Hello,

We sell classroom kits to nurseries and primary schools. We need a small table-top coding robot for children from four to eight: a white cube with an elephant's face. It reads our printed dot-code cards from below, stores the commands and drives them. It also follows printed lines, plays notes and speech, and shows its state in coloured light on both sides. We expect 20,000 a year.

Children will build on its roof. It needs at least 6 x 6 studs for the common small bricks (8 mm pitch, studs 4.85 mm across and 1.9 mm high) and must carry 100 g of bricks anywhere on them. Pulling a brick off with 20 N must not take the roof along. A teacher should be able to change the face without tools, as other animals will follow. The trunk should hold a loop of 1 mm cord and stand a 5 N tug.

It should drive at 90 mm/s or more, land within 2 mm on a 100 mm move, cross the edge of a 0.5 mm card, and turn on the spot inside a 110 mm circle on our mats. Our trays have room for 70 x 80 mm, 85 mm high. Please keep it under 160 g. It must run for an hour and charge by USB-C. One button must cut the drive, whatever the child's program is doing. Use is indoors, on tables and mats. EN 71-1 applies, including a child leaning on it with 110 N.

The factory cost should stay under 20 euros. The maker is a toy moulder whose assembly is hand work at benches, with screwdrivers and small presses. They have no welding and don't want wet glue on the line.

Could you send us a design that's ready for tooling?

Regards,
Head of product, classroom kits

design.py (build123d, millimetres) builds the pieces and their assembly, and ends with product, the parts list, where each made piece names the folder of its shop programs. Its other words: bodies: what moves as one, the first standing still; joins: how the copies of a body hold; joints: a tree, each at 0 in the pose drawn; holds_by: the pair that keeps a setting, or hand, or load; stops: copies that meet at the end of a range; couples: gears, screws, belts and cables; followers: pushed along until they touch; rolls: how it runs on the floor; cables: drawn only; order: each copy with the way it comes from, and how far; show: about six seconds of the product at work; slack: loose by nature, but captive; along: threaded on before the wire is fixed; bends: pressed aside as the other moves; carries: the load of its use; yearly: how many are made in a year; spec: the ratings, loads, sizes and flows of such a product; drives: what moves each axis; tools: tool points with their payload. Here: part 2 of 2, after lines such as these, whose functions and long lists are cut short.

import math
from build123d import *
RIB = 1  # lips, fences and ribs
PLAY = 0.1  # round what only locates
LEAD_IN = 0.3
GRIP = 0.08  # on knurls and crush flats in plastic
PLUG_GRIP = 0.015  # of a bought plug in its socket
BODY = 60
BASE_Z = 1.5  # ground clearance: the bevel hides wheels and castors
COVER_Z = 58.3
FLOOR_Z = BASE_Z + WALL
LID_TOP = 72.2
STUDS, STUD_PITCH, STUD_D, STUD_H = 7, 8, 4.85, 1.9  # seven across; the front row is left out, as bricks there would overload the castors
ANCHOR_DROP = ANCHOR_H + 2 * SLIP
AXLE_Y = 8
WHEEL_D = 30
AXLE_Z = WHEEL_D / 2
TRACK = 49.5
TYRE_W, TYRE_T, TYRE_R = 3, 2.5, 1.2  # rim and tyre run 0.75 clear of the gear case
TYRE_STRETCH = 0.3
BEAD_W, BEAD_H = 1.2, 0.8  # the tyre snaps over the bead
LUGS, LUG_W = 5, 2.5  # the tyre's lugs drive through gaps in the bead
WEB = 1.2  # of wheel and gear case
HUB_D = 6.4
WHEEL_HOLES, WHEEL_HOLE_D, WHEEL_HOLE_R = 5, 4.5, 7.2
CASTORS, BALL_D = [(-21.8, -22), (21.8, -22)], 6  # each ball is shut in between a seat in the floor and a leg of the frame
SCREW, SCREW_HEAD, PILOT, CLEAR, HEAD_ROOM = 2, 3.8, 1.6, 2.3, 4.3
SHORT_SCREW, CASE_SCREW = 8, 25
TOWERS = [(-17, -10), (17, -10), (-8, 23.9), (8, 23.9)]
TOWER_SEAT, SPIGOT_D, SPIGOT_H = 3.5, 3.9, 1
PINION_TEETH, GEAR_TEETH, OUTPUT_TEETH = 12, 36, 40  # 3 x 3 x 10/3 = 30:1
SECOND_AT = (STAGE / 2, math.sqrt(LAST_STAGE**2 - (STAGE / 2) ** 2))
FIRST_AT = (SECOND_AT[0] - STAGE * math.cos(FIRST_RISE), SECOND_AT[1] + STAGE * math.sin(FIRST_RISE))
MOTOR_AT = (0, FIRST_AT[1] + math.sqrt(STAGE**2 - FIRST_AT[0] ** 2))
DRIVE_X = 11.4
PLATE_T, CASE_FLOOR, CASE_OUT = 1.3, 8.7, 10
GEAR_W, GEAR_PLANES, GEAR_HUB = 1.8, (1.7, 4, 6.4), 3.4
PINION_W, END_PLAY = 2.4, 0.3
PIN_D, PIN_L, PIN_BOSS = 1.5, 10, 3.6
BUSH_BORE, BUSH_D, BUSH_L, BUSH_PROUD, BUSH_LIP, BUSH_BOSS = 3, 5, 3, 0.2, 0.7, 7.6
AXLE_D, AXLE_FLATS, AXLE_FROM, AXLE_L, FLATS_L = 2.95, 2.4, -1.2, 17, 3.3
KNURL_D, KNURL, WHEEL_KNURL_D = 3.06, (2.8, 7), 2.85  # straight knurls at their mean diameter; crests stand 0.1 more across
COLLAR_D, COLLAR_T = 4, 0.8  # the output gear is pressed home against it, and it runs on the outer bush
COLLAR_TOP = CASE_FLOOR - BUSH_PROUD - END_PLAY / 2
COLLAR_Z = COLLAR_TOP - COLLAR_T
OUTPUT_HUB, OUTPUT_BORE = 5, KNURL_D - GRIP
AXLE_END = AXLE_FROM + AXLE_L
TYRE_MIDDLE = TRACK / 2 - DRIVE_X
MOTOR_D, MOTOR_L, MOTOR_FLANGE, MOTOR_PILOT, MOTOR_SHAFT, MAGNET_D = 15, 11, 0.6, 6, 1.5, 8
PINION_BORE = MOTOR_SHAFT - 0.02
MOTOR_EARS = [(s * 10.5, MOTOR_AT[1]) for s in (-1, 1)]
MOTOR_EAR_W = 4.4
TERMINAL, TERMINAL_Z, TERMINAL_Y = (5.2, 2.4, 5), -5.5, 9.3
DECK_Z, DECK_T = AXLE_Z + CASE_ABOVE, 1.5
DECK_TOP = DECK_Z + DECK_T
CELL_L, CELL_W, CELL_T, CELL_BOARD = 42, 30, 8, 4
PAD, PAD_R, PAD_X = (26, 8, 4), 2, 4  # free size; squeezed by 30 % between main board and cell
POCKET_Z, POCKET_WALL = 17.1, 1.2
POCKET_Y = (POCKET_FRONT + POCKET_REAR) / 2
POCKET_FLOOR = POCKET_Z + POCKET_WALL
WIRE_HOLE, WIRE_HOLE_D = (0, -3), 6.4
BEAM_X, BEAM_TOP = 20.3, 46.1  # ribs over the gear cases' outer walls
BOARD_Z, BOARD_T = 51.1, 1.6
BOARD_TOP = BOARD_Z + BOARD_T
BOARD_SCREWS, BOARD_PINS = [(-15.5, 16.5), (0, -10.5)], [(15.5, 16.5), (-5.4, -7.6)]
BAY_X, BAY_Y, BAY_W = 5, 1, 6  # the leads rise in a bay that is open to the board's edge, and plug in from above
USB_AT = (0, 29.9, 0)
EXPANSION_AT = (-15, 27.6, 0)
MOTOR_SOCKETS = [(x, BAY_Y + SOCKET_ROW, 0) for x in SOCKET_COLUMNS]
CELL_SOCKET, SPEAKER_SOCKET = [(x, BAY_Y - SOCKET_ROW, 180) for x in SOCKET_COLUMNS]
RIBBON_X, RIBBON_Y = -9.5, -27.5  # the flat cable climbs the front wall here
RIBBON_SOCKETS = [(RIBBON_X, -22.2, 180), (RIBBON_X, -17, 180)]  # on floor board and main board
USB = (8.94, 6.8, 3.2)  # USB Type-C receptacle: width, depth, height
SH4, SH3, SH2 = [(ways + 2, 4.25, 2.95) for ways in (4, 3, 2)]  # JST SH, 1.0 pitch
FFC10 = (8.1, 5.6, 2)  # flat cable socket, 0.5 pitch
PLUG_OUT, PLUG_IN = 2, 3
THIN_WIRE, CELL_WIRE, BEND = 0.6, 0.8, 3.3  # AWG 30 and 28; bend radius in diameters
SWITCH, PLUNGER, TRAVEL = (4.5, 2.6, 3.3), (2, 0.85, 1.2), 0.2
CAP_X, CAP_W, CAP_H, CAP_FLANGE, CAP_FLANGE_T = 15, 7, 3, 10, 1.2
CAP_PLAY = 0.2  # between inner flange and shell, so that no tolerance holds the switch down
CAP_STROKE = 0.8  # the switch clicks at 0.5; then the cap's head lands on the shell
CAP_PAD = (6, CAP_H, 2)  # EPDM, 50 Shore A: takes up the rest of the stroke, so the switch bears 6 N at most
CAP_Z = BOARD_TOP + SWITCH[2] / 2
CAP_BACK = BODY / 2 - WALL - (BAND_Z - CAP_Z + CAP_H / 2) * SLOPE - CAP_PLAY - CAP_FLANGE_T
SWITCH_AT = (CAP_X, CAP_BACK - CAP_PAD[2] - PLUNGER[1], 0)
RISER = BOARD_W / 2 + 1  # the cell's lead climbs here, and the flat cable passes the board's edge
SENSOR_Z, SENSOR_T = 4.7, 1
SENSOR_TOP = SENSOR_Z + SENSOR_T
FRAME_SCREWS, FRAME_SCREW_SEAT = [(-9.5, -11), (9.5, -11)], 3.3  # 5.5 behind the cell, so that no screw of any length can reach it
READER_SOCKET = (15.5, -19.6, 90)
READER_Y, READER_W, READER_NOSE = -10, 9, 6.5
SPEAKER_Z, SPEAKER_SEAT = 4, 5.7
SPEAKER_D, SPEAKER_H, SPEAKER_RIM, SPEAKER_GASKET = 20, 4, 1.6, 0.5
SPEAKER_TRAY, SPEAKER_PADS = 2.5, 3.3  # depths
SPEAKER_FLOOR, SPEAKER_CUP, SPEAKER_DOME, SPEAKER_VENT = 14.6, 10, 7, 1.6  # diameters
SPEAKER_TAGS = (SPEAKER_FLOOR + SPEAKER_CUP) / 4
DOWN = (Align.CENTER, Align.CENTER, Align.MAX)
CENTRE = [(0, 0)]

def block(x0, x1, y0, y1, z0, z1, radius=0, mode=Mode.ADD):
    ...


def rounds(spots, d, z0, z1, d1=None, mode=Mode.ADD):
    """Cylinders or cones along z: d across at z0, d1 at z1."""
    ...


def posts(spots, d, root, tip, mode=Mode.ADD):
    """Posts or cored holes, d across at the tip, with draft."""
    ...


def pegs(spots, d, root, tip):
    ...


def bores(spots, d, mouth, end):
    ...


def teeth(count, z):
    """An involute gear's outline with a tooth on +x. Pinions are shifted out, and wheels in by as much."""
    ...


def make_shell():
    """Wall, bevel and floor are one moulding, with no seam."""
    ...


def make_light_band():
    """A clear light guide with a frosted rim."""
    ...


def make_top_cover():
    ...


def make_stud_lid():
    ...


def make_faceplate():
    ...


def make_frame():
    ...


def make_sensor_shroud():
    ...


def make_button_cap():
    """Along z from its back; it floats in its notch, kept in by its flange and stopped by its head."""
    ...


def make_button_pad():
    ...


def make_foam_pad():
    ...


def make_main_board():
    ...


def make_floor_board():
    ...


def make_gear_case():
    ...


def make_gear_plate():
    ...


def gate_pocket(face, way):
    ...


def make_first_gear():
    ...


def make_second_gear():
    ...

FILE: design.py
def make_output_gear():
    with BuildPart() as gear:
        low = PLATE_T + BUSH_PROUD + END_PLAY / 2
        posts(CENTRE, OUTPUT_HUB, GEAR_PLANES[2], low)
        extrude(teeth(OUTPUT_TEETH, GEAR_PLANES[2]), GEAR_W)
        rounds(CENTRE, COLLAR_D + 2 * PLAY, COLLAR_Z, COLLAR_TOP, mode=Mode.SUBTRACT)
        rounds(CENTRE, OUTPUT_BORE, low, COLLAR_Z, mode=Mode.SUBTRACT)
        rounds(CENTRE, OUTPUT_BORE + LEAD_IN, COLLAR_Z, COLLAR_Z - LEAD_IN, OUTPUT_BORE, Mode.SUBTRACT)
        gate_pocket(GEAR_PLANES[2] + GEAR_W, -1)
    return gear.part


def make_pinion():
    with BuildPart() as pinion:
        extrude(teeth(PINION_TEETH, 0), PINION_W)
        bores(CENTRE, PINION_BORE, 0, PINION_W)
    return pinion.part


def make_axle():
    with BuildPart() as axle:
        pegs(CENTRE, AXLE_D, AXLE_END - FLATS_L, AXLE_FROM)
        pegs(CENTRE, WHEEL_KNURL_D, AXLE_END - FLATS_L, AXLE_END)  # the wheel's knurl is smaller, to pass the bush
        rounds(CENTRE, KNURL_D, KNURL[0], COLLAR_Z)  # straight knurl for the output gear
        rounds(CENTRE, COLLAR_D, COLLAR_Z, COLLAR_TOP)
        for side in (-1, 1):
            block(side * AXLE_FLATS / 2, side * AXLE_D, -AXLE_D, AXLE_D, AXLE_END - FLATS_L, AXLE_END, mode=Mode.SUBTRACT)
    return axle.part


def make_wheel():
    rim, half = WHEEL_D - 2 * TYRE_T, TYRE_W / 2
    hub_out = AXLE_END - TYRE_MIDDLE
    hub_in = hub_out - FLATS_L
    with BuildPart() as wheel:
        rounds(CENTRE, rim + 2 * BEAD_H, -BEAD_W / 2, BEAD_W / 2)
        fillet(wheel.edges().filter_by(GeomType.CIRCLE), LEAD_IN)
        with PolarLocations(rim / 2, LUGS):
            Box(4 * BEAD_H, LUG_W, BEAD_W, mode=Mode.SUBTRACT)
        rounds(CENTRE, rim, -half, half)
        rounds(CENTRE, rim - 2 * WEB, -half, half - WEB, mode=Mode.SUBTRACT)
        posts(CENTRE, HUB_D, half, hub_out)
        posts(CENTRE, HUB_D, half - WEB, hub_in)
        with PolarLocations(WHEEL_HOLE_R, WHEEL_HOLES):
            Cylinder(WHEEL_HOLE_D / 2, TYRE_W, mode=Mode.SUBTRACT)
        with BuildSketch(Plane.XY.offset(hub_in)):
            Circle((WHEEL_KNURL_D - GRIP) / 2)
            Rectangle(AXLE_FLATS - GRIP, AXLE_D, mode=Mode.INTERSECT)
        extrude(amount=FLATS_L, mode=Mode.SUBTRACT)
        chamfer(wheel.edges(Select.LAST).group_by(Axis.Z)[0], 0.2)
    return wheel.part


def make_tyre():
    bore = WHEEL_D / 2 - TYRE_T - TYRE_STRETCH
    with BuildPart() as tyre:
        with BuildSketch(Plane.XZ) as section:
            with Locations((bore, 0)):
                Rectangle(WHEEL_D / 2 - bore, TYRE_W, align=(Align.MIN, Align.CENTER))
                fillet(section.vertices().group_by(Axis.X)[-1], TYRE_R)
                Rectangle(BEAD_H + TYRE_STRETCH, BEAD_W, align=(Align.MIN, Align.CENTER), mode=Mode.SUBTRACT)
        revolve(axis=Axis.Z)
        with PolarLocations(bore + BEAD_H, LUGS):
            Box(2 * BEAD_H, LUG_W, BEAD_W)
    return tyre.part


# Bought parts

def make_stepper():
    with BuildPart() as stator:
        rounds(CENTRE, MOTOR_D, -MOTOR_L, 0)
        fillet(stator.edges().group_by(Axis.Z)[0], 0.5)
        with BuildSketch(Plane.XY.offset(-MOTOR_FLANGE)):
            SlotCenterToCenter(2 * MOTOR_EARS[1][0], MOTOR_EAR_W)
        extrude(amount=MOTOR_FLANGE)
        rounds([(x, 0) for x, _ in MOTOR_EARS], CLEAR, -MOTOR_FLANGE, 0, mode=Mode.SUBTRACT)
        pegs(CENTRE, MOTOR_PILOT, 0, RIB)
        with Locations((0, TERMINAL_Y - TERMINAL[1] / 2, TERMINAL_Z)):
            Box(*TERMINAL)
        rounds(CENTRE, MAGNET_D + 0.4, 1.2 - MOTOR_L, -1.2, mode=Mode.SUBTRACT)
        rounds(CENTRE, MOTOR_SHAFT + 0.04, -MOTOR_L, RIB, mode=Mode.SUBTRACT)
    return stator.part


def make_stepper_rotor():
    with BuildPart() as rotor:
        rounds(CENTRE, MOTOR_SHAFT, 0.2 - MOTOR_L, PLATE_T + PINION_W - PLAY)
        chamfer(rotor.edges().group_by(Axis.Z)[-1], 0.15)
        rounds(CENTRE, MAGNET_D, 1.3 - MOTOR_L, -1.3)
    return rotor.part


def make_bush():
    with BuildPart() as bush:
        rounds(CENTRE, BUSH_D, 0, BUSH_L)
        rounds(CENTRE, BUSH_BORE, 0, BUSH_L, mode=Mode.SUBTRACT)
        chamfer(bush.edges().filter_by(GeomType.CIRCLE), 0.2)
    return bush.part


def make_castor_ball():
    with BuildPart() as ball:
        Sphere(BALL_D / 2)
    return ball.part


def make_gear_pin():
    with BuildPart() as pin:
        rounds(CENTRE, PIN_D, 0, PIN_L)
        chamfer(pin.edges().filter_by(GeomType.CIRCLE), 0.15)
    return pin.part


def tapping_screw(length):
    with BuildPart() as screw:
        rounds(CENTRE, SCREW_HEAD, 0, 0.96)
        rounds(CENTRE, SCREW_HEAD, 0.96, 1.66, 2.6)
        rounds(CENTRE, SCREW, 0, PILOT - length)
        rounds(CENTRE, SCREW, PILOT - length, -length, 0.4)
        with Locations((0, 0, 1.66)):
            Box(2, 0.45, 0.9, align=DOWN, mode=Mode.SUBTRACT)
            Box(0.45, 2, 0.9, align=DOWN, mode=Mode.SUBTRACT)
    return screw.part


def make_screw():
    return tapping_screw(SHORT_SCREW)


def make_case_screw():
    return tapping_screw(CASE_SCREW)


def make_cell():
    with BuildPart() as cell:
        block(-CELL_L / 2, CELL_L / 2 - CELL_BOARD, -CELL_W / 2, CELL_W / 2, 0, CELL_T)
        fillet(cell.edges().filter_by(Axis.X), 0.3 * CELL_T)
        chamfer(cell.faces().sort_by(Axis.X)[0].edges(), 0.4)
        block(CELL_L / 2 - CELL_BOARD, CELL_L / 2, RIB - CELL_W / 2, CELL_W / 2 - RIB, RIB, CELL_T - RIB, 1)  # its protection board, taped over
    return cell.part


def make_speaker():
    """It sounds toward +z: gasket, cone with its dome, basket and magnet cup."""
    rim, mouth, tray, cup = SPEAKER_D / 2, SPEAKER_D / 2 - SPEAKER_RIM, SPEAKER_FLOOR / 2, SPEAKER_CUP / 2
    with BuildPart() as speaker:
        with BuildSketch(Plane.XZ):
            with BuildLine():
                Polyline((SPEAKER_DOME / 2, -1.2), (mouth, -SPEAKER_GASKET), (mouth, 0), (rim, 0), (rim, -RIB), (mouth, -RIB),
                         (tray, -SPEAKER_TRAY), (cup, -SPEAKER_TRAY), (cup, -SPEAKER_H), (0, -SPEAKER_H), (0, -0.3))
                TangentArc((0, -0.3), (SPEAKER_DOME / 2, -1.2), tangent=(1, 0))
            make_face()
        revolve(axis=Axis.Z)
        fillet(speaker.edges().group_by(Axis.Z)[0], 0.5)
        with PolarLocations(SPEAKER_TAGS, 6):
            with Locations((0, 0, -SPEAKER_TRAY)):
                Cylinder(SPEAKER_VENT / 2, RIB, mode=Mode.SUBTRACT)
        block(-1.9, 1.9, -tray, -cup, -SPEAKER_TRAY - 0.6, -SPEAKER_TRAY)  # terminal board with two solder pads
        rounds([(x, -SPEAKER_TAGS) for x in (-0.9, 0.9)], 1.4, -SPEAKER_PADS, -SPEAKER_TRAY)
    return speaker.part


def make_code_reader():
    half = READER_W / 2
    with BuildPart() as reader:
        block(-half, half, -half, half, FLOOR_Z, POCKET_Z, 0.8)
        pegs(CENTRE, READER_NOSE, FLOOR_Z, BASE_Z + PLAY)
        rounds(CENTRE, READER_NOSE - 1.4, BASE_Z, FLOOR_Z + 3, 2.5, Mode.SUBTRACT)  # hood in front of the lens
    return reader.part


def socket(size):
    """A socket with its mouth at y = 0, keyed by a rib."""
    x, depth, height = size[0] / 2, size[1], size[2]
    with BuildPart() as housing:
        block(-x, x, -depth, 0, 0, height)
        block(0.5 - x, x - 0.5, -PLUG_IN, 0, 0.45, height - 0.45, mode=Mode.SUBTRACT)
        block(-0.25, 0.25, -PLUG_IN, 0, 0.45, 0.8)
    return housing.part


def plug(size):
    x, height = size[0] / 2, size[2]
    with BuildPart() as housing:
        block(0.5 - x - PLUG_GRIP, x - 0.5 + PLUG_GRIP, -PLUG_IN, 0, 0.45, height - 0.45 + PLUG_GRIP)
        block(-0.25, 0.25, -PLUG_IN, 0, 0.45, 0.8, mode=Mode.SUBTRACT)
        block(0.3 - x, x - 0.3, 0, PLUG_OUT, 0.15, height - 0.15)
        block(-x - 0.3, x + 0.3, PLUG_OUT - 0.8, PLUG_OUT, 0.6, height - 0.6)  # finger grips
    return housing.part


def make_ribbon_socket():
    x, depth, height = FFC10[0] / 2, FFC10[1], FFC10[2]
    with BuildPart() as housing:
        block(-x, x, -depth, 0, 0, height)
        chamfer(housing.edges().filter_by(Axis.X).group_by(Axis.Z)[-1], 0.4)
        block(1.25 - x, x - 1.25, -PLUG_IN, 0, height / 2 - 0.25, height / 2 + 0.25, mode=Mode.SUBTRACT)
    return housing.part


def make_usb_socket():
    width, depth, height = USB
    with BuildPart() as usb:
        for size, deep, mode in (((width, height), depth, Mode.ADD), ((8.34, 2.56), 6.2, Mode.SUBTRACT)):
            with BuildSketch(Plane.XZ):
                with Locations((0, height / 2)):
                    RectangleRounded(*size, size[1] / 2 - 0.15)
            extrude(amount=deep, mode=mode)
        block(-3.35, 3.35, -depth, -1.75, height / 2 - 0.35, height / 2 + 0.35)  # contact tongue
    return usb.part


def make_switch():
    with BuildPart() as housing:
        block(-SWITCH[0] / 2, SWITCH[0] / 2, -SWITCH[1], 0, 0, SWITCH[2])
        with Locations((0, 0, SWITCH[2] / 2)):
            Box(PLUNGER[0] + PLAY, 2 * (RIB + TRAVEL), PLUNGER[2] + PLAY, mode=Mode.SUBTRACT)
    return housing.part


def make_switch_plunger():
    with BuildPart() as plunger:
        block(-PLUNGER[0] / 2, PLUNGER[0] / 2, -RIB, PLUNGER[1], (SWITCH[2] - PLUNGER[2]) / 2, (SWITCH[2] + PLUNGER[2]) / 2)
    return plunger.part


# Places

def meshed(at, count, mate_at, mate_count, mate_turn):
    """The turn at which a gear's teeth lie in the gaps of its mate."""
    line = math.degrees(math.atan2(at[1] - mate_at[1], at[0] - mate_at[0]))
    return line + 180 - (180 - (line - mate_turn) * mate_count) / count


def on_board(at, z=BOARD_TOP):
    return Location((at[0], at[1], z), (0, 0, at[2]))


def upright(at, z=BOARD_TOP):
    """The place of a top-entry socket and of its plug."""
    return on_board(at, z) * Location((0, SH4[2] / 2, SH4[1]), (90, 0, 0))


SIDES = {"left": 1, "right": -1}  # one drive unit serves both, turned half round
DRIVES = [Plane((s * DRIVE_X, AXLE_Y, AXLE_Z), x_dir=(0, s, 0), z_dir=(s, 0, 0)).location for s in SIDES.values()]
SECOND_TURN = meshed(SECOND_AT, PINION_TEETH, (0, 0), OUTPUT_TEETH, 0)
FIRST_TURN = meshed(FIRST_AT, PINION_TEETH, SECOND_AT, GEAR_TEETH, SECOND_TURN)
PINION_TURN = meshed(MOTOR_AT, PINION_TEETH, FIRST_AT, GEAR_TEETH, FIRST_TURN)
OVER = (0, 180, 0)
PAD_AT = Location((PAD_X, POCKET_Y, BOARD_Z - PAD[2]))
CELL_AT = Location((0, POCKET_Y + CELL_T / 2, POCKET_FLOOR + CELL_W / 2), (90, 0, 0))
SPEAKER_AT = Location((0, AXLE_Y, SPEAKER_Z), OVER)
CAP_AT = Location((CAP_X, CAP_BACK, CAP_Z), (-90, 0, 0))


# Wiring

def loom(corners, across, pitch, d, colours):
    """Wires side by side through these corners, with bends of over three diameters; across: how they lie at the start."""
    points = [Vector(corner) for corner in corners]
    ways = [(b - a).normalized() for a, b in zip(points, points[1:])]
    middle, wires = (len(colours) - 1) / 2, []
    for k, colour in enumerate(colours):
        side, off = Vector(across), (k - middle) * pitch
        through = [(points[0] + side * off, ways[0])]
        for corner, a, b in zip(points[1:], ways, ways[1:]):
            normal, angle = a.cross(b).normalized(), a.get_angle(b)
            run = (BEND * d + side.cross(normal).length * middle * pitch) * math.tan(math.radians(angle / 2))
            through.append((corner - a * run + side * off, a))
            side = side.rotate(Axis((0, 0, 0), normal), angle)
            through.append((corner + b * run + side * off, b))
        through.append((points[-1] + side * off, ways[-1]))
        wires.append({"d": d, "finish": f"{colour} plastic", "through": [["body", [round(v, 3) for v in p], [round(v, 3) for v in w]] for p, w in through]})
    return wires


def plug_end(at, z=BOARD_TOP):
    return (at[0], at[1], z + SH4[1] + PLUG_OUT)


def over_the_top(at, d, level):
    """From this level under the main board up through its bay, over, and down into the plug."""
    x, y, z = plug_end(at)
    turn = BEND * d + 0.02
    riser = y + math.copysign(2 * turn, BAY_Y - y)
    return [(x, riser, level), (x, riser, z + turn), (x, y, z + turn), (x, y, z)]


# Each lead runs round corners under the board, which leaves it 6 mm or more of slack for plugging in

def motor_loom(k):
    start, level = tuple((DRIVES[k] * Pos(0, MOTOR_AT[1] + TERMINAL_Y, TERMINAL_Z)).position), BEAM_TOP + 2.5 * k
    way = [start, (start[0], AXLE_Y, level), (MOTOR_SOCKETS[k][0], AXLE_Y, level), *over_the_top(MOTOR_SOCKETS[k], THIN_WIRE, level)]
    return loom(way, (0, 1, 0), 1, THIN_WIRE, ["blue", "black", "red", "yellow"])


def cell_loom():
    start, level = tuple((CELL_AT * Pos(CELL_L / 2, 0, CELL_T / 2)).position), BEAM_TOP + 2
    last = over_the_top(CELL_SOCKET, CELL_WIRE, level)
    return loom([start, (RISER, *start[1:]), (RISER, start[1], level), (RISER, *last[0][1:]), *last], (0, -1, 0), 1, CELL_WIRE, ["red", "black", "white"])  # pins 1 to 3


def speaker_loom():
    start, level = (0, AXLE_Y - SPEAKER_TAGS, SPEAKER_Z + SPEAKER_PADS), DECK_TOP + 3
    (x, y), bow = WIRE_HOLE, WIRE_HOLE[1] - 4.5
    way = [start, (x, start[1], AXLE_Z), (x, y, AXLE_Z + 5), (x, y, level), (x, bow, level), (SPEAKER_SOCKET[0], bow, level), *over_the_top(SPEAKER_SOCKET, THIN_WIRE, level)]
    return loom(way, (-1, 0, 0), 1, THIN_WIRE, ["black", "red"])  # pins 1 and 2


def reader_loom():
    x, y, z = plug_end(READER_SOCKET, SENSOR_TOP)
    level = z + 3
    return loom([(x, y, z), (x, y, level), (0, y, level), (0, READER_Y - READER_W / 2, level)], (0, 1, 0), 1, THIN_WIRE, ["red", "yellow", "white", "black"])


def ribbon():
    """One flat cable, 5.5 x 0.3, with 6 mm stiffeners and its two ends' contacts on opposite sides; drawn as its ten conductors"""
    (low_y, low), (high_y, high) = ((at[1] + PLUG_IN, z + FFC10[2] / 2) for at, z in zip(RIBBON_SOCKETS, (SENSOR_TOP, BOARD_TOP)))
    crest, foot = COVER_Z, 2.7 - RISER  # a loop of slack stands before the upper socket
    way = [(low_y, low), (RIBBON_Y, low), (RIBBON_Y, BEAM_TOP), (-RISER, BOARD_Z), (-RISER, crest), (foot, crest), (foot, high), (high_y, high)]
    return loom([(RIBBON_X, y, z) for y, z in way], (1, 0, 0), 0.5, 0.4, ["blue"] + ["white"] * 9)


# Joints and assembly of one drive; n is 1 on the left and 2 on the right

def drive_bodies(n, name):
    return {f"{name} wheel": [f"{piece}-{n}" for piece in ("Axle", "Output gear", "Wheel", "Tyre")],
            f"{name} second gear": [f"Second gear-{n}"], f"{name} first gear": [f"First gear-{n}"],
            f"{name} rotor": [f"Stepper rotor-{n}", f"Pinion-{n}"]}


def drive_joints(n, name):
    shafts = {"wheel": (0, 0, TYRE_MIDDLE), "second gear": (*SECOND_AT, CASE_OUT / 2), "first gear": (*FIRST_AT, CASE_OUT / 2), "rotor": (*MOTOR_AT, -MOTOR_L / 2)}
    return [{"name": f"{name} {shaft}", "type": "hinge", "on": "body", "moves": f"{name} {shaft}", "at": list((DRIVES[n - 1] * Pos(*at)).position), "axis": [1, 0, 0]} for shaft, at in shafts.items()]


def drive_couples(n, name):
    train = [("second gear", "wheel", OUTPUT_TEETH, "Second gear", "Output gear"), ("first gear", "second gear", GEAR_TEETH, "First gear", "Second gear"), ("rotor", "first gear", GEAR_TEETH, "Pinion", "First gear")]
    return [{"follows": f"{name} {a}", "drive": f"{name} {b}", "ratio": -count / PINION_TEETH, "between": [f"{p}-{n}", f"{q}-{n}"]} for a, b, count, p, q in train]


def drive_joins(n):
    pairs = [("Outer bush", "Gear case"), ("Inner bush", "Gear plate"), ("Output gear", "Axle"), ("Wheel", "Axle"), ("Pinion", "Stepper rotor")]
    pins = [[f"Gear pin-{k}", f"Gear case-{n}", "press"] for k in (2 * n - 1, 2 * n)]
    return [[f"{a}-{n}", f"{b}-{n}", "press"] for a, b in pairs] + pins + [[f"Tyre-{n}", f"Wheel-{n}", "snap"]]


def put(copies, way=None, travel=20):
    step = {"put": [copies] if isinstance(copies, str) else copies}
    return {**step, "from": list(way), "travel": travel} if way else step


def drive_order(n, name):
    out, inward = (SIDES[name], 0, 0), (-SIDES[name], 0, 0)
    return [{"group": f"{name} axle", "steps": [put(f"Output gear-{n}"), put(f"Axle-{n}", out)]},
            {"group": f"{name} plate", "steps": [put(f"Gear plate-{n}"), put(f"Inner bush-{n}", out)]},
            {"group": f"{name} motor", "steps": [put([f"Stepper-{n}", f"Stepper rotor-{n}"]), put(f"Pinion-{n}", out)]},
            {"group": f"{name} tyred wheel", "steps": [put(f"Wheel-{n}"), put(f"Tyre-{n}", out)]},
            {"group": f"{name} drive", "steps": [
                put(f"Gear case-{n}"), put(f"Outer bush-{n}", inward), put([f"Gear pin-{2 * n - 1}", f"Gear pin-{2 * n}"], inward),
                put(f"@{name} axle", inward), put(f"Second gear-{n}", inward), put(f"First gear-{n}", inward), put(f"@{name} plate", inward),
                put(f"@{name} motor", inward), put([f"Motor screw-{2 * n - 1}", f"Motor screw-{2 * n}"], inward), put(f"@{name} tyred wheel", out)]}]


if __name__ == "__main__":
    ball, case, plate, axle, wheel, tyre = make_castor_ball(), make_gear_case(), make_gear_plate(), make_axle(), make_wheel(), make_tyre()
    first, second, output, pinion = make_first_gear(), make_second_gear(), make_output_gear(), make_pinion()
    stepper, rotor, bush, pin, screw, case_screw = make_stepper(), make_stepper_rotor(), make_bush(), make_gear_pin(), make_screw(), make_case_screw()
    sh4_socket, sh4_plug, ribbon_socket = socket(SH4), plug(SH4), make_ribbon_socket()
    assembly = Compound(children=[
        Location() * make_shell(),  # Shell-1
        Location() * make_light_band(),  # Light band-1
        Location() * make_top_cover(),  # Top cover-1
        Location() * make_stud_lid(),  # Stud lid-1
        Location() * make_faceplate(),  # Faceplate-1
        *[Location((x, y, BALL_D / 2)) * ball for x, y in CASTORS],  # Castor ball
        Location() * make_frame(),  # Frame-1
        *[drive * case for drive in DRIVES],  # Gear case
        *[drive * plate for drive in DRIVES],  # Gear plate
        *[drive * Pos(0, 0, CASE_FLOOR - BUSH_PROUD) * bush for drive in DRIVES],  # Outer bush
        *[drive * Pos(0, 0, PLATE_T + BUSH_PROUD - BUSH_L) * bush for drive in DRIVES],  # Inner bush
        *[drive * Pos(x, y, 2 * PLAY) * pin for drive in DRIVES for x, y in (FIRST_AT, SECOND_AT)],  # Gear pin
        *[drive * axle for drive in DRIVES],  # Axle
        *[drive * output for drive in DRIVES],  # Output gear
        *[drive * Location((*SECOND_AT, 0), (0, 0, SECOND_TURN)) * second for drive in DRIVES],  # Second gear
        *[drive * Location((*FIRST_AT, 0), (0, 0, FIRST_TURN)) * first for drive in DRIVES],  # First gear
        *[drive * Location((*MOTOR_AT, PLATE_T - PLAY), (0, 0, PINION_TURN)) * pinion for drive in DRIVES],  # Pinion
        *[drive * Pos(*MOTOR_AT) * stepper for drive in DRIVES],  # Stepper
        *[drive * Pos(*MOTOR_AT) * rotor for drive in DRIVES],  # Stepper rotor
        *[drive * Location((x, y, -MOTOR_FLANGE), OVER) * screw for drive in DRIVES for x, y in MOTOR_EARS],  # Motor screw
        *[drive * Pos(0, 0, TYRE_MIDDLE) * wheel for drive in DRIVES],  # Wheel
        *[drive * Pos(0, 0, TYRE_MIDDLE) * tyre for drive in DRIVES],  # Tyre
        SPEAKER_AT * make_speaker(),  # Speaker-1
        Location((0, READER_Y, 0)) * make_code_reader(),  # Code reader-1
        Location() * make_sensor_shroud(),  # Sensor shroud-1
        Location((0, 0, SENSOR_Z)) * make_floor_board(),  # Floor board-1
        upright(READER_SOCKET, SENSOR_TOP) * sh4_socket,  # Reader socket-1
        upright(READER_SOCKET, SENSOR_TOP) * sh4_plug,  # Reader plug-1
        *[on_board(at, z) * ribbon_socket for at, z in zip(RIBBON_SOCKETS, (SENSOR_TOP, BOARD_TOP))],  # Flat cable socket
        PAD_AT * make_foam_pad(),  # Foam pad-1
        CELL_AT * make_cell(),  # Cell-1
        Location((0, 0, BOARD_Z)) * make_main_board(),  # Main board-1
        *[upright(at) * sh4_socket for at in MOTOR_SOCKETS],  # Motor socket
        *[upright(at) * sh4_plug for at in MOTOR_SOCKETS],  # Motor plug
        upright(CELL_SOCKET) * socket(SH3),  # Cell socket-1
        upright(CELL_SOCKET) * plug(SH3),  # Cell plug-1
        upright(SPEAKER_SOCKET) * socket(SH2),  # Speaker socket-1
        upright(SPEAKER_SOCKET) * plug(SH2),  # Speaker plug-1
        on_board(EXPANSION_AT) * sh4_socket,  # Expansion socket-1
        on_board(USB_AT) * make_usb_socket(),  # Charging socket-1
        on_board(SWITCH_AT) * make_switch(),  # Switch-1
        on_board(SWITCH_AT) * make_switch_plunger(),  # Switch plunger-1
        CAP_AT * make_button_cap(),  # Button cap-1
        CAP_AT * Pos(0, 0, -CAP_PAD[2]) * make_button_pad(),  # Button pad-1
        *[Location((x, y, FRAME_SCREW_SEAT), OVER) * screw for x, y in FRAME_SCREWS],  # Frame screw
        *[Location((x, y, BOARD_TOP)) * screw for x, y in BOARD_SCREWS],  # Board screw
        *[Location((x, y, DECK_Z - TOWER_SEAT), OVER) * case_screw for x, y in TOWERS],  # Case screw
    ])


def made(folder, material, finish):
    return {"folder": folder, "material": material, "finish": finish}


def bought(name, material, finish, grams, **more):
    return {"bought": name, "material": material, "finish": finish, "grams": grams, **more}

STEPPER = "permanent-magnet stepper motor 15 mm, two-phase, 18 degrees, 30 ohm, 3 to 5 V"
CELL = "lithium pouch cell 803040, 3.7 V, 1 Ah, 8 x 30 x 42, with protection board and 10k thermistor"
TACT = "side-push tactile switch 4.5 x 3.4 x 3.3, surface mount, 1.6 N"
BUSH = bought("sintered bronze bush 3 x 5 x 3", "sintered bronze SINT-A50, oil-soaked", "bronze", 0.25)
SH4_SOCKET = bought("JST SH socket, 4-way, top entry, 1 A", "PA", "ivory plastic", 0.1)
SH4_PLUG = bought("JST SH plug, 4-way, 1 A", "PBT", "white plastic", 0.06)
SHORT = {"bought": f"TAPPING {SCREW}x{SHORT_SCREW}"}
BOTH = list(enumerate(SIDES, 1))
ABOVE, BELOW, AHEAD = (0, 0, 1), (0, 0, -1), (0, -1, 0)
MAIN_SOCKETS = ["Motor socket-1", "Motor socket-2", "Cell socket-1", "Speaker socket-1", "Flat cable socket-2", "Expansion socket-1", "Charging socket-1"]
FLOOR_SOCKETS = ["Flat cable socket-1", "Reader socket-1"]
BALLS = {"right castor": "Castor ball-1", "left castor": "Castor ball-2"}
QUARTER_TURN = 90 * TRACK / WHEEL_D  # degrees of each wheel

product = {
    "name": "Elephant-faced cube coding robot",
    "yearly": 20000,
    "pieces": {
        "Shell": made("shell", "ABS", "white plastic"),
        "Light band": made("light_band", "PC", "#74c552 plastic"),  # clear, with a frosted rim that the lamps light green
        "Top cover": made("top_cover", "ABS", "white plastic"),
        "Stud lid": made("stud_lid", "ABS", "white plastic"),
        "Faceplate": made("faceplate", "ABS", "white plastic"),
        "Frame": made("frame", "ABS", "grey plastic"),
        "Gear case": made("gear_case", "ABS", "dark grey plastic"),
        "Gear plate": made("gear_plate", "ABS GF20", "dark grey plastic"),  # with 20 % glass, against creep
        "Axle": made("axle", "cold-heading steel C10C", "nickel"),
        "Output gear": made("output_gear", "acetal (POM)", "white plastic"),
        "Second gear": made("second_gear", "PA6", "ivory plastic"),
        "First gear": made("first_gear", "acetal (POM)", "white plastic"),
        "Pinion": made("pinion", "brass C360", "brass"),
        "Wheel": made("wheel", "acetal (POM)", "black plastic"),
        "Tyre": made("tyre", "rubber NR", "black rubber"),
        "Sensor shroud": made("sensor_shroud", "ABS", "black plastic"),
        "Button cap": made("button_cap", "ABS", "white plastic"),
        "Button pad": made("button_pad", "rubber EPDM", "grey rubber"),
        "Foam pad": made("foam_pad", "foam", "black"),
        "Main board": made("main_board", "FR4", "green"),
        "Floor board": made("floor_board", "FR4", "green"),
        "Castor ball": bought(f"acetal ball {BALL_D} mm, ground", "acetal (POM)", "black plastic", 0.16),
        "Outer bush": BUSH,
        "Inner bush": BUSH,
        "Gear pin": {"bought": f"ISO2338 {PIN_D}x{PIN_L}"},
        "Stepper": bought(STEPPER, "zinc steel", "zinc steel", 7),
        "Stepper rotor": bought(STEPPER, "steel and ferrite", "steel", 1.5),
        "Speaker": bought("loudspeaker 20 x 4 with gasket, 8 ohm, 0.5 W", "zinc steel", "zinc steel", 2.5),
        "Code reader": bought("optical dot-code reader module with infrared lamp, 3.3 V, 10 mA, two-wire", "PC", "black plastic", 1.5),
        "Cell": bought(CELL, "cell in aluminium foil", "aluminium", 19.3),
        "Motor socket": SH4_SOCKET,
        "Reader socket": SH4_SOCKET,
        "Expansion socket": bought("JST SH socket, 4-way, side entry, 1 A", "PA", "ivory plastic", 0.1),
        "Motor plug": SH4_PLUG,
        "Reader plug": SH4_PLUG,
        "Cell socket": bought("JST SH socket, 3-way, top entry, 1 A", "PA", "ivory plastic", 0.08),
        "Cell plug": bought("JST SH plug, 3-way, 1 A", "PBT", "white plastic", 0.05),
        "Speaker socket": bought("JST SH socket, 2-way, top entry, 1 A", "PA", "ivory plastic", 0.07),
        "Speaker plug": bought("JST SH plug, 2-way, 1 A", "PBT", "white plastic", 0.04),
        "Flat cable socket": bought("flat cable socket FH12, 10-way, 0.5 pitch", "LCP", "ivory plastic", 0.15),
        "Charging socket": bought("USB-C socket, 6-pin, 5 V, 3 A", "stainless steel", "stainless steel", 0.6),
        "Switch": bought(TACT, "PA6", "black plastic", 0.1),
        "Switch plunger": bought(TACT, "POM", "grey plastic", 0.01),
        "Motor screw": SHORT,
        "Frame screw": SHORT,
        "Board screw": SHORT,
        "Case screw": {"bought": f"TAPPING {SCREW}x{CASE_SCREW}"},
    },
    "bodies": {"body": ["Shell-1"], **drive_bodies(*BOTH[0]), **drive_bodies(*BOTH[1]), **{name: [copy] for name, copy in BALLS.items()},
               "button": ["Button cap-1", "Button pad-1"], "plunger": ["Switch plunger-1"]},
    "joins": [
        *drive_joins(1), *drive_joins(2),
        ["Stud lid-1", "Top cover-1", "snap"],
        ["Speaker-1", "Shell-1", "glue"], ["Foam pad-1", "Main board-1", "glue"], ["Button pad-1", "Button cap-1", "glue"],  # all three are self-adhesive
        *[[copy, "Main board-1", "solder"] for copy in MAIN_SOCKETS + ["Switch-1"]],
        *[[copy, "Floor board-1", "solder"] for copy in FLOOR_SOCKETS],
        # The plugs hold by the spring of their contacts, and come out by hand
        *[[f"{name} plug-{n}", f"{name} socket-{n}", "press"] for name, n in (("Motor", 1), ("Motor", 2), ("Cell", 1), ("Speaker", 1), ("Reader", 1))],
    ],
    "joints": [
        *drive_joints(*BOTH[0]), *drive_joints(*BOTH[1]),
        *[{"name": name, "type": "ball", "on": "body", "moves": name, "at": [x, y, BALL_D / 2], "axis": list(ABOVE), "slack": True} for name, (x, y) in zip(BALLS, CASTORS)],
        # A finger pushes cap and plunger until the switch bottoms; the pad then gives until the cap's head lands on the shell. Pad and dome bring them back
        {"name": "button", "type": "slide", "on": "body", "moves": "button", "at": list(CAP_AT.position), "axis": list(AHEAD), "range": [-CAP_PLAY, CAP_STROKE], "holds_by": "hand"},
        {"name": "plunger", "type": "slide", "on": "body", "moves": "plunger", "at": list(CAP_AT.position), "axis": list(AHEAD), "range": [0, TRAVEL], "holds_by": ["Switch plunger-1", "Switch-1"]},
    ],
    "stops": [*[{"joint": "button", "at": at, "between": ["Button cap-1", "Shell-1"]} for at in (-CAP_PLAY, CAP_STROKE)],
              {"joint": "plunger", "at": TRAVEL, "between": ["Switch plunger-1", "Switch-1"]}],
    "followers": [{"joint": "plunger", "between": ["Switch plunger-1", "Button pad-1"], "toward": -1}],
    "bends": [["Button pad-1", "Switch plunger-1"]],
    "couples": [*drive_couples(*BOTH[0]), *drive_couples(*BOTH[1])],
    # At 83 mA a phase, 0.55 mN m running and 0.9 at slow speed, through 30:1 at 73 %; 650 steps a second give 65 rpm and 102 mm/s, reached in a ramp of 0.5 s
    "drives": [{"joint": f"{name} wheel", "by": [f"Stepper-{n}", f"Stepper rotor-{n}"], "rated": 0.012, "peak": 0.02, "speed": 390} for n, name in BOTH],
    "rolls": {"along": list(AHEAD), "wheels": [[f"{name} wheel", f"Tyre-{n}"] for n, name in BOTH]},
    "tools": [{"on": "Stud lid-1", "at": [0, 0, LID_TOP + STUD_H], "payload_kg": 0.1}],
    "carries": [{"on": ["Stud lid-1"], "newtons": 1}],
    # Rails
    #   VBUS  5 V, 0.9 A, from the charging socket: charger U4 (0.5 A), which watches the cell's thermistor and lights the red or the green
    #         charge lamp, on or off; and VIN, through D1. The controller senses it and keeps the wheels still while the cable is in
    #   VBAT  3.7 V, 0.8 A, from the protected cell by three wires to BT1 and the 1.1 A resettable fuse F1: VIN, through Q2; the speaker's
    #         amplifier U9 (0.15 A), which is shut down without +3V3
    #   VIN   3.7 V from the cell, or 4.7 V from the socket, when Q2 parts it from the cell: on/off toggle U8 (7 uA) and its soft-starting switch Q1
    #   VSYS  VIN, 0.8 A at most, from Q1: stepper drivers U2 and U3 (0.17 A each), step-up converter U10 (0.2 A), regulator U5
    #   VLAMP 4.5 V, 0.13 A, from U10: eight lamps
    #   +3V3  3.3 V, 0.1 A, from U5: radio controller U1, flash U6, accelerometer U7, floor board, reader, expansion socket
    # Left and right stepper: U2 and U3 (1 A a bridge, limited to 83 mA), four wires each to J2 and J3. They count steps: no encoders, no brakes.
    # Cell: red (plus) to BT1 pin 1, black (minus) to pin 2, white (thermistor) to pin 3.
    # Speaker: class D amplifier U9 with overcurrent cut-out, its input through capacitors, 0.47 W at most, two wires to J4, red to pin 2. Line sensors: four analogue inputs of U1, by the ten-way flat cable to J5.
    # Code reader: four wires to the floor board, then the flat cable.
    # Button: on the board, at U8. One press switches VSYS on; the next cuts drivers, sound and controller, whatever the program does.
    "cables": [*motor_loom(0), *motor_loom(1), *cell_loom(), *speaker_loom(), *reader_loom(), *ribbon()],
    "order": [
        *drive_order(*BOTH[0]), *drive_order(*BOTH[1]),
        {"group": "floor sensors", "steps": [put("Floor board-1"), put(FLOOR_SOCKETS, ABOVE)]},
        {"group": "controller", "steps": [put("Main board-1"), put(MAIN_SOCKETS, ABOVE), put(["Switch-1", "Switch plunger-1"], ABOVE), put("Foam pad-1", BELOW)]},
        {"group": "push button", "steps": [put("Button cap-1"), put("Button pad-1", AHEAD)]},
        put("Shell-1"),
        put(list(BALLS.values()), ABOVE, 60),
        put("Speaker-1", ABOVE, 60),
        put("Sensor shroud-1", ABOVE, 60),
        put("@floor sensors", ABOVE, 60),  # with the flat cable already in its socket
        put("Code reader-1", ABOVE, 60),
        put("Reader plug-1", ABOVE, 60),
        put("@left drive", ABOVE, 60),
        put("@right drive", ABOVE, 60),
        put("Frame-1", ABOVE, 60),
        put(["Frame screw-1", "Frame screw-2"], BELOW),
        put("Cell-1", ABOVE, 40),
        put("@controller", ABOVE),  # the four leads stand in its bay, and the flat cable before its front edge
        put(["Board screw-1", "Board screw-2"], ABOVE),
        # The flat cable's upper end is slid in over 8 mm of bare board and locked; then the plugs, the cell's last
        *[put(copy, ABOVE, 10) for copy in ("Motor plug-1", "Motor plug-2", "Speaker plug-1", "Cell plug-1")],
        put("@push button", ABOVE),
        put("Light band-1", ABOVE),
        put("Top cover-1", ABOVE),
        put([f"Case screw-{k + 1}" for k in range(len(TOWERS))], BELOW, 65),
        {"put": ["Faceplate-1"], "path": [[0, 0, ANCHOR_DROP], [0, -30, 0]]},  # the anchor goes into its keyhole, and drops as the tongue drops on its pegs
        put("Stud lid-1", ABOVE),
    ],
    "show": [
        {"move": {"button": CAP_STROKE}, "seconds": 0.3},
        {"move": {"button": 0}, "light": True, "seconds": 0.5},
        {"move": {"roll": 100}, "seconds": 1.5},
        {"move": {"left wheel": QUARTER_TURN, "right wheel": -QUARTER_TURN}, "seconds": 1},
        {"move": {"left wheel": 0, "right wheel": 0}, "seconds": 1},
        {"move": {"roll": 0}, "seconds": 1.5},
    ],
    "spec": {"grams": 140, "size": [BODY, 70, LID_TOP + STUD_H], "volts": 3.7, "watts": 2.5, "run_hours": 1,
             "loads": [{"on": "Stud lid-1", "newtons": 110, "way": list(BELOW), "at": [0, 0, LID_TOP]}]},  # a child leans on it (EN 71-1)
}
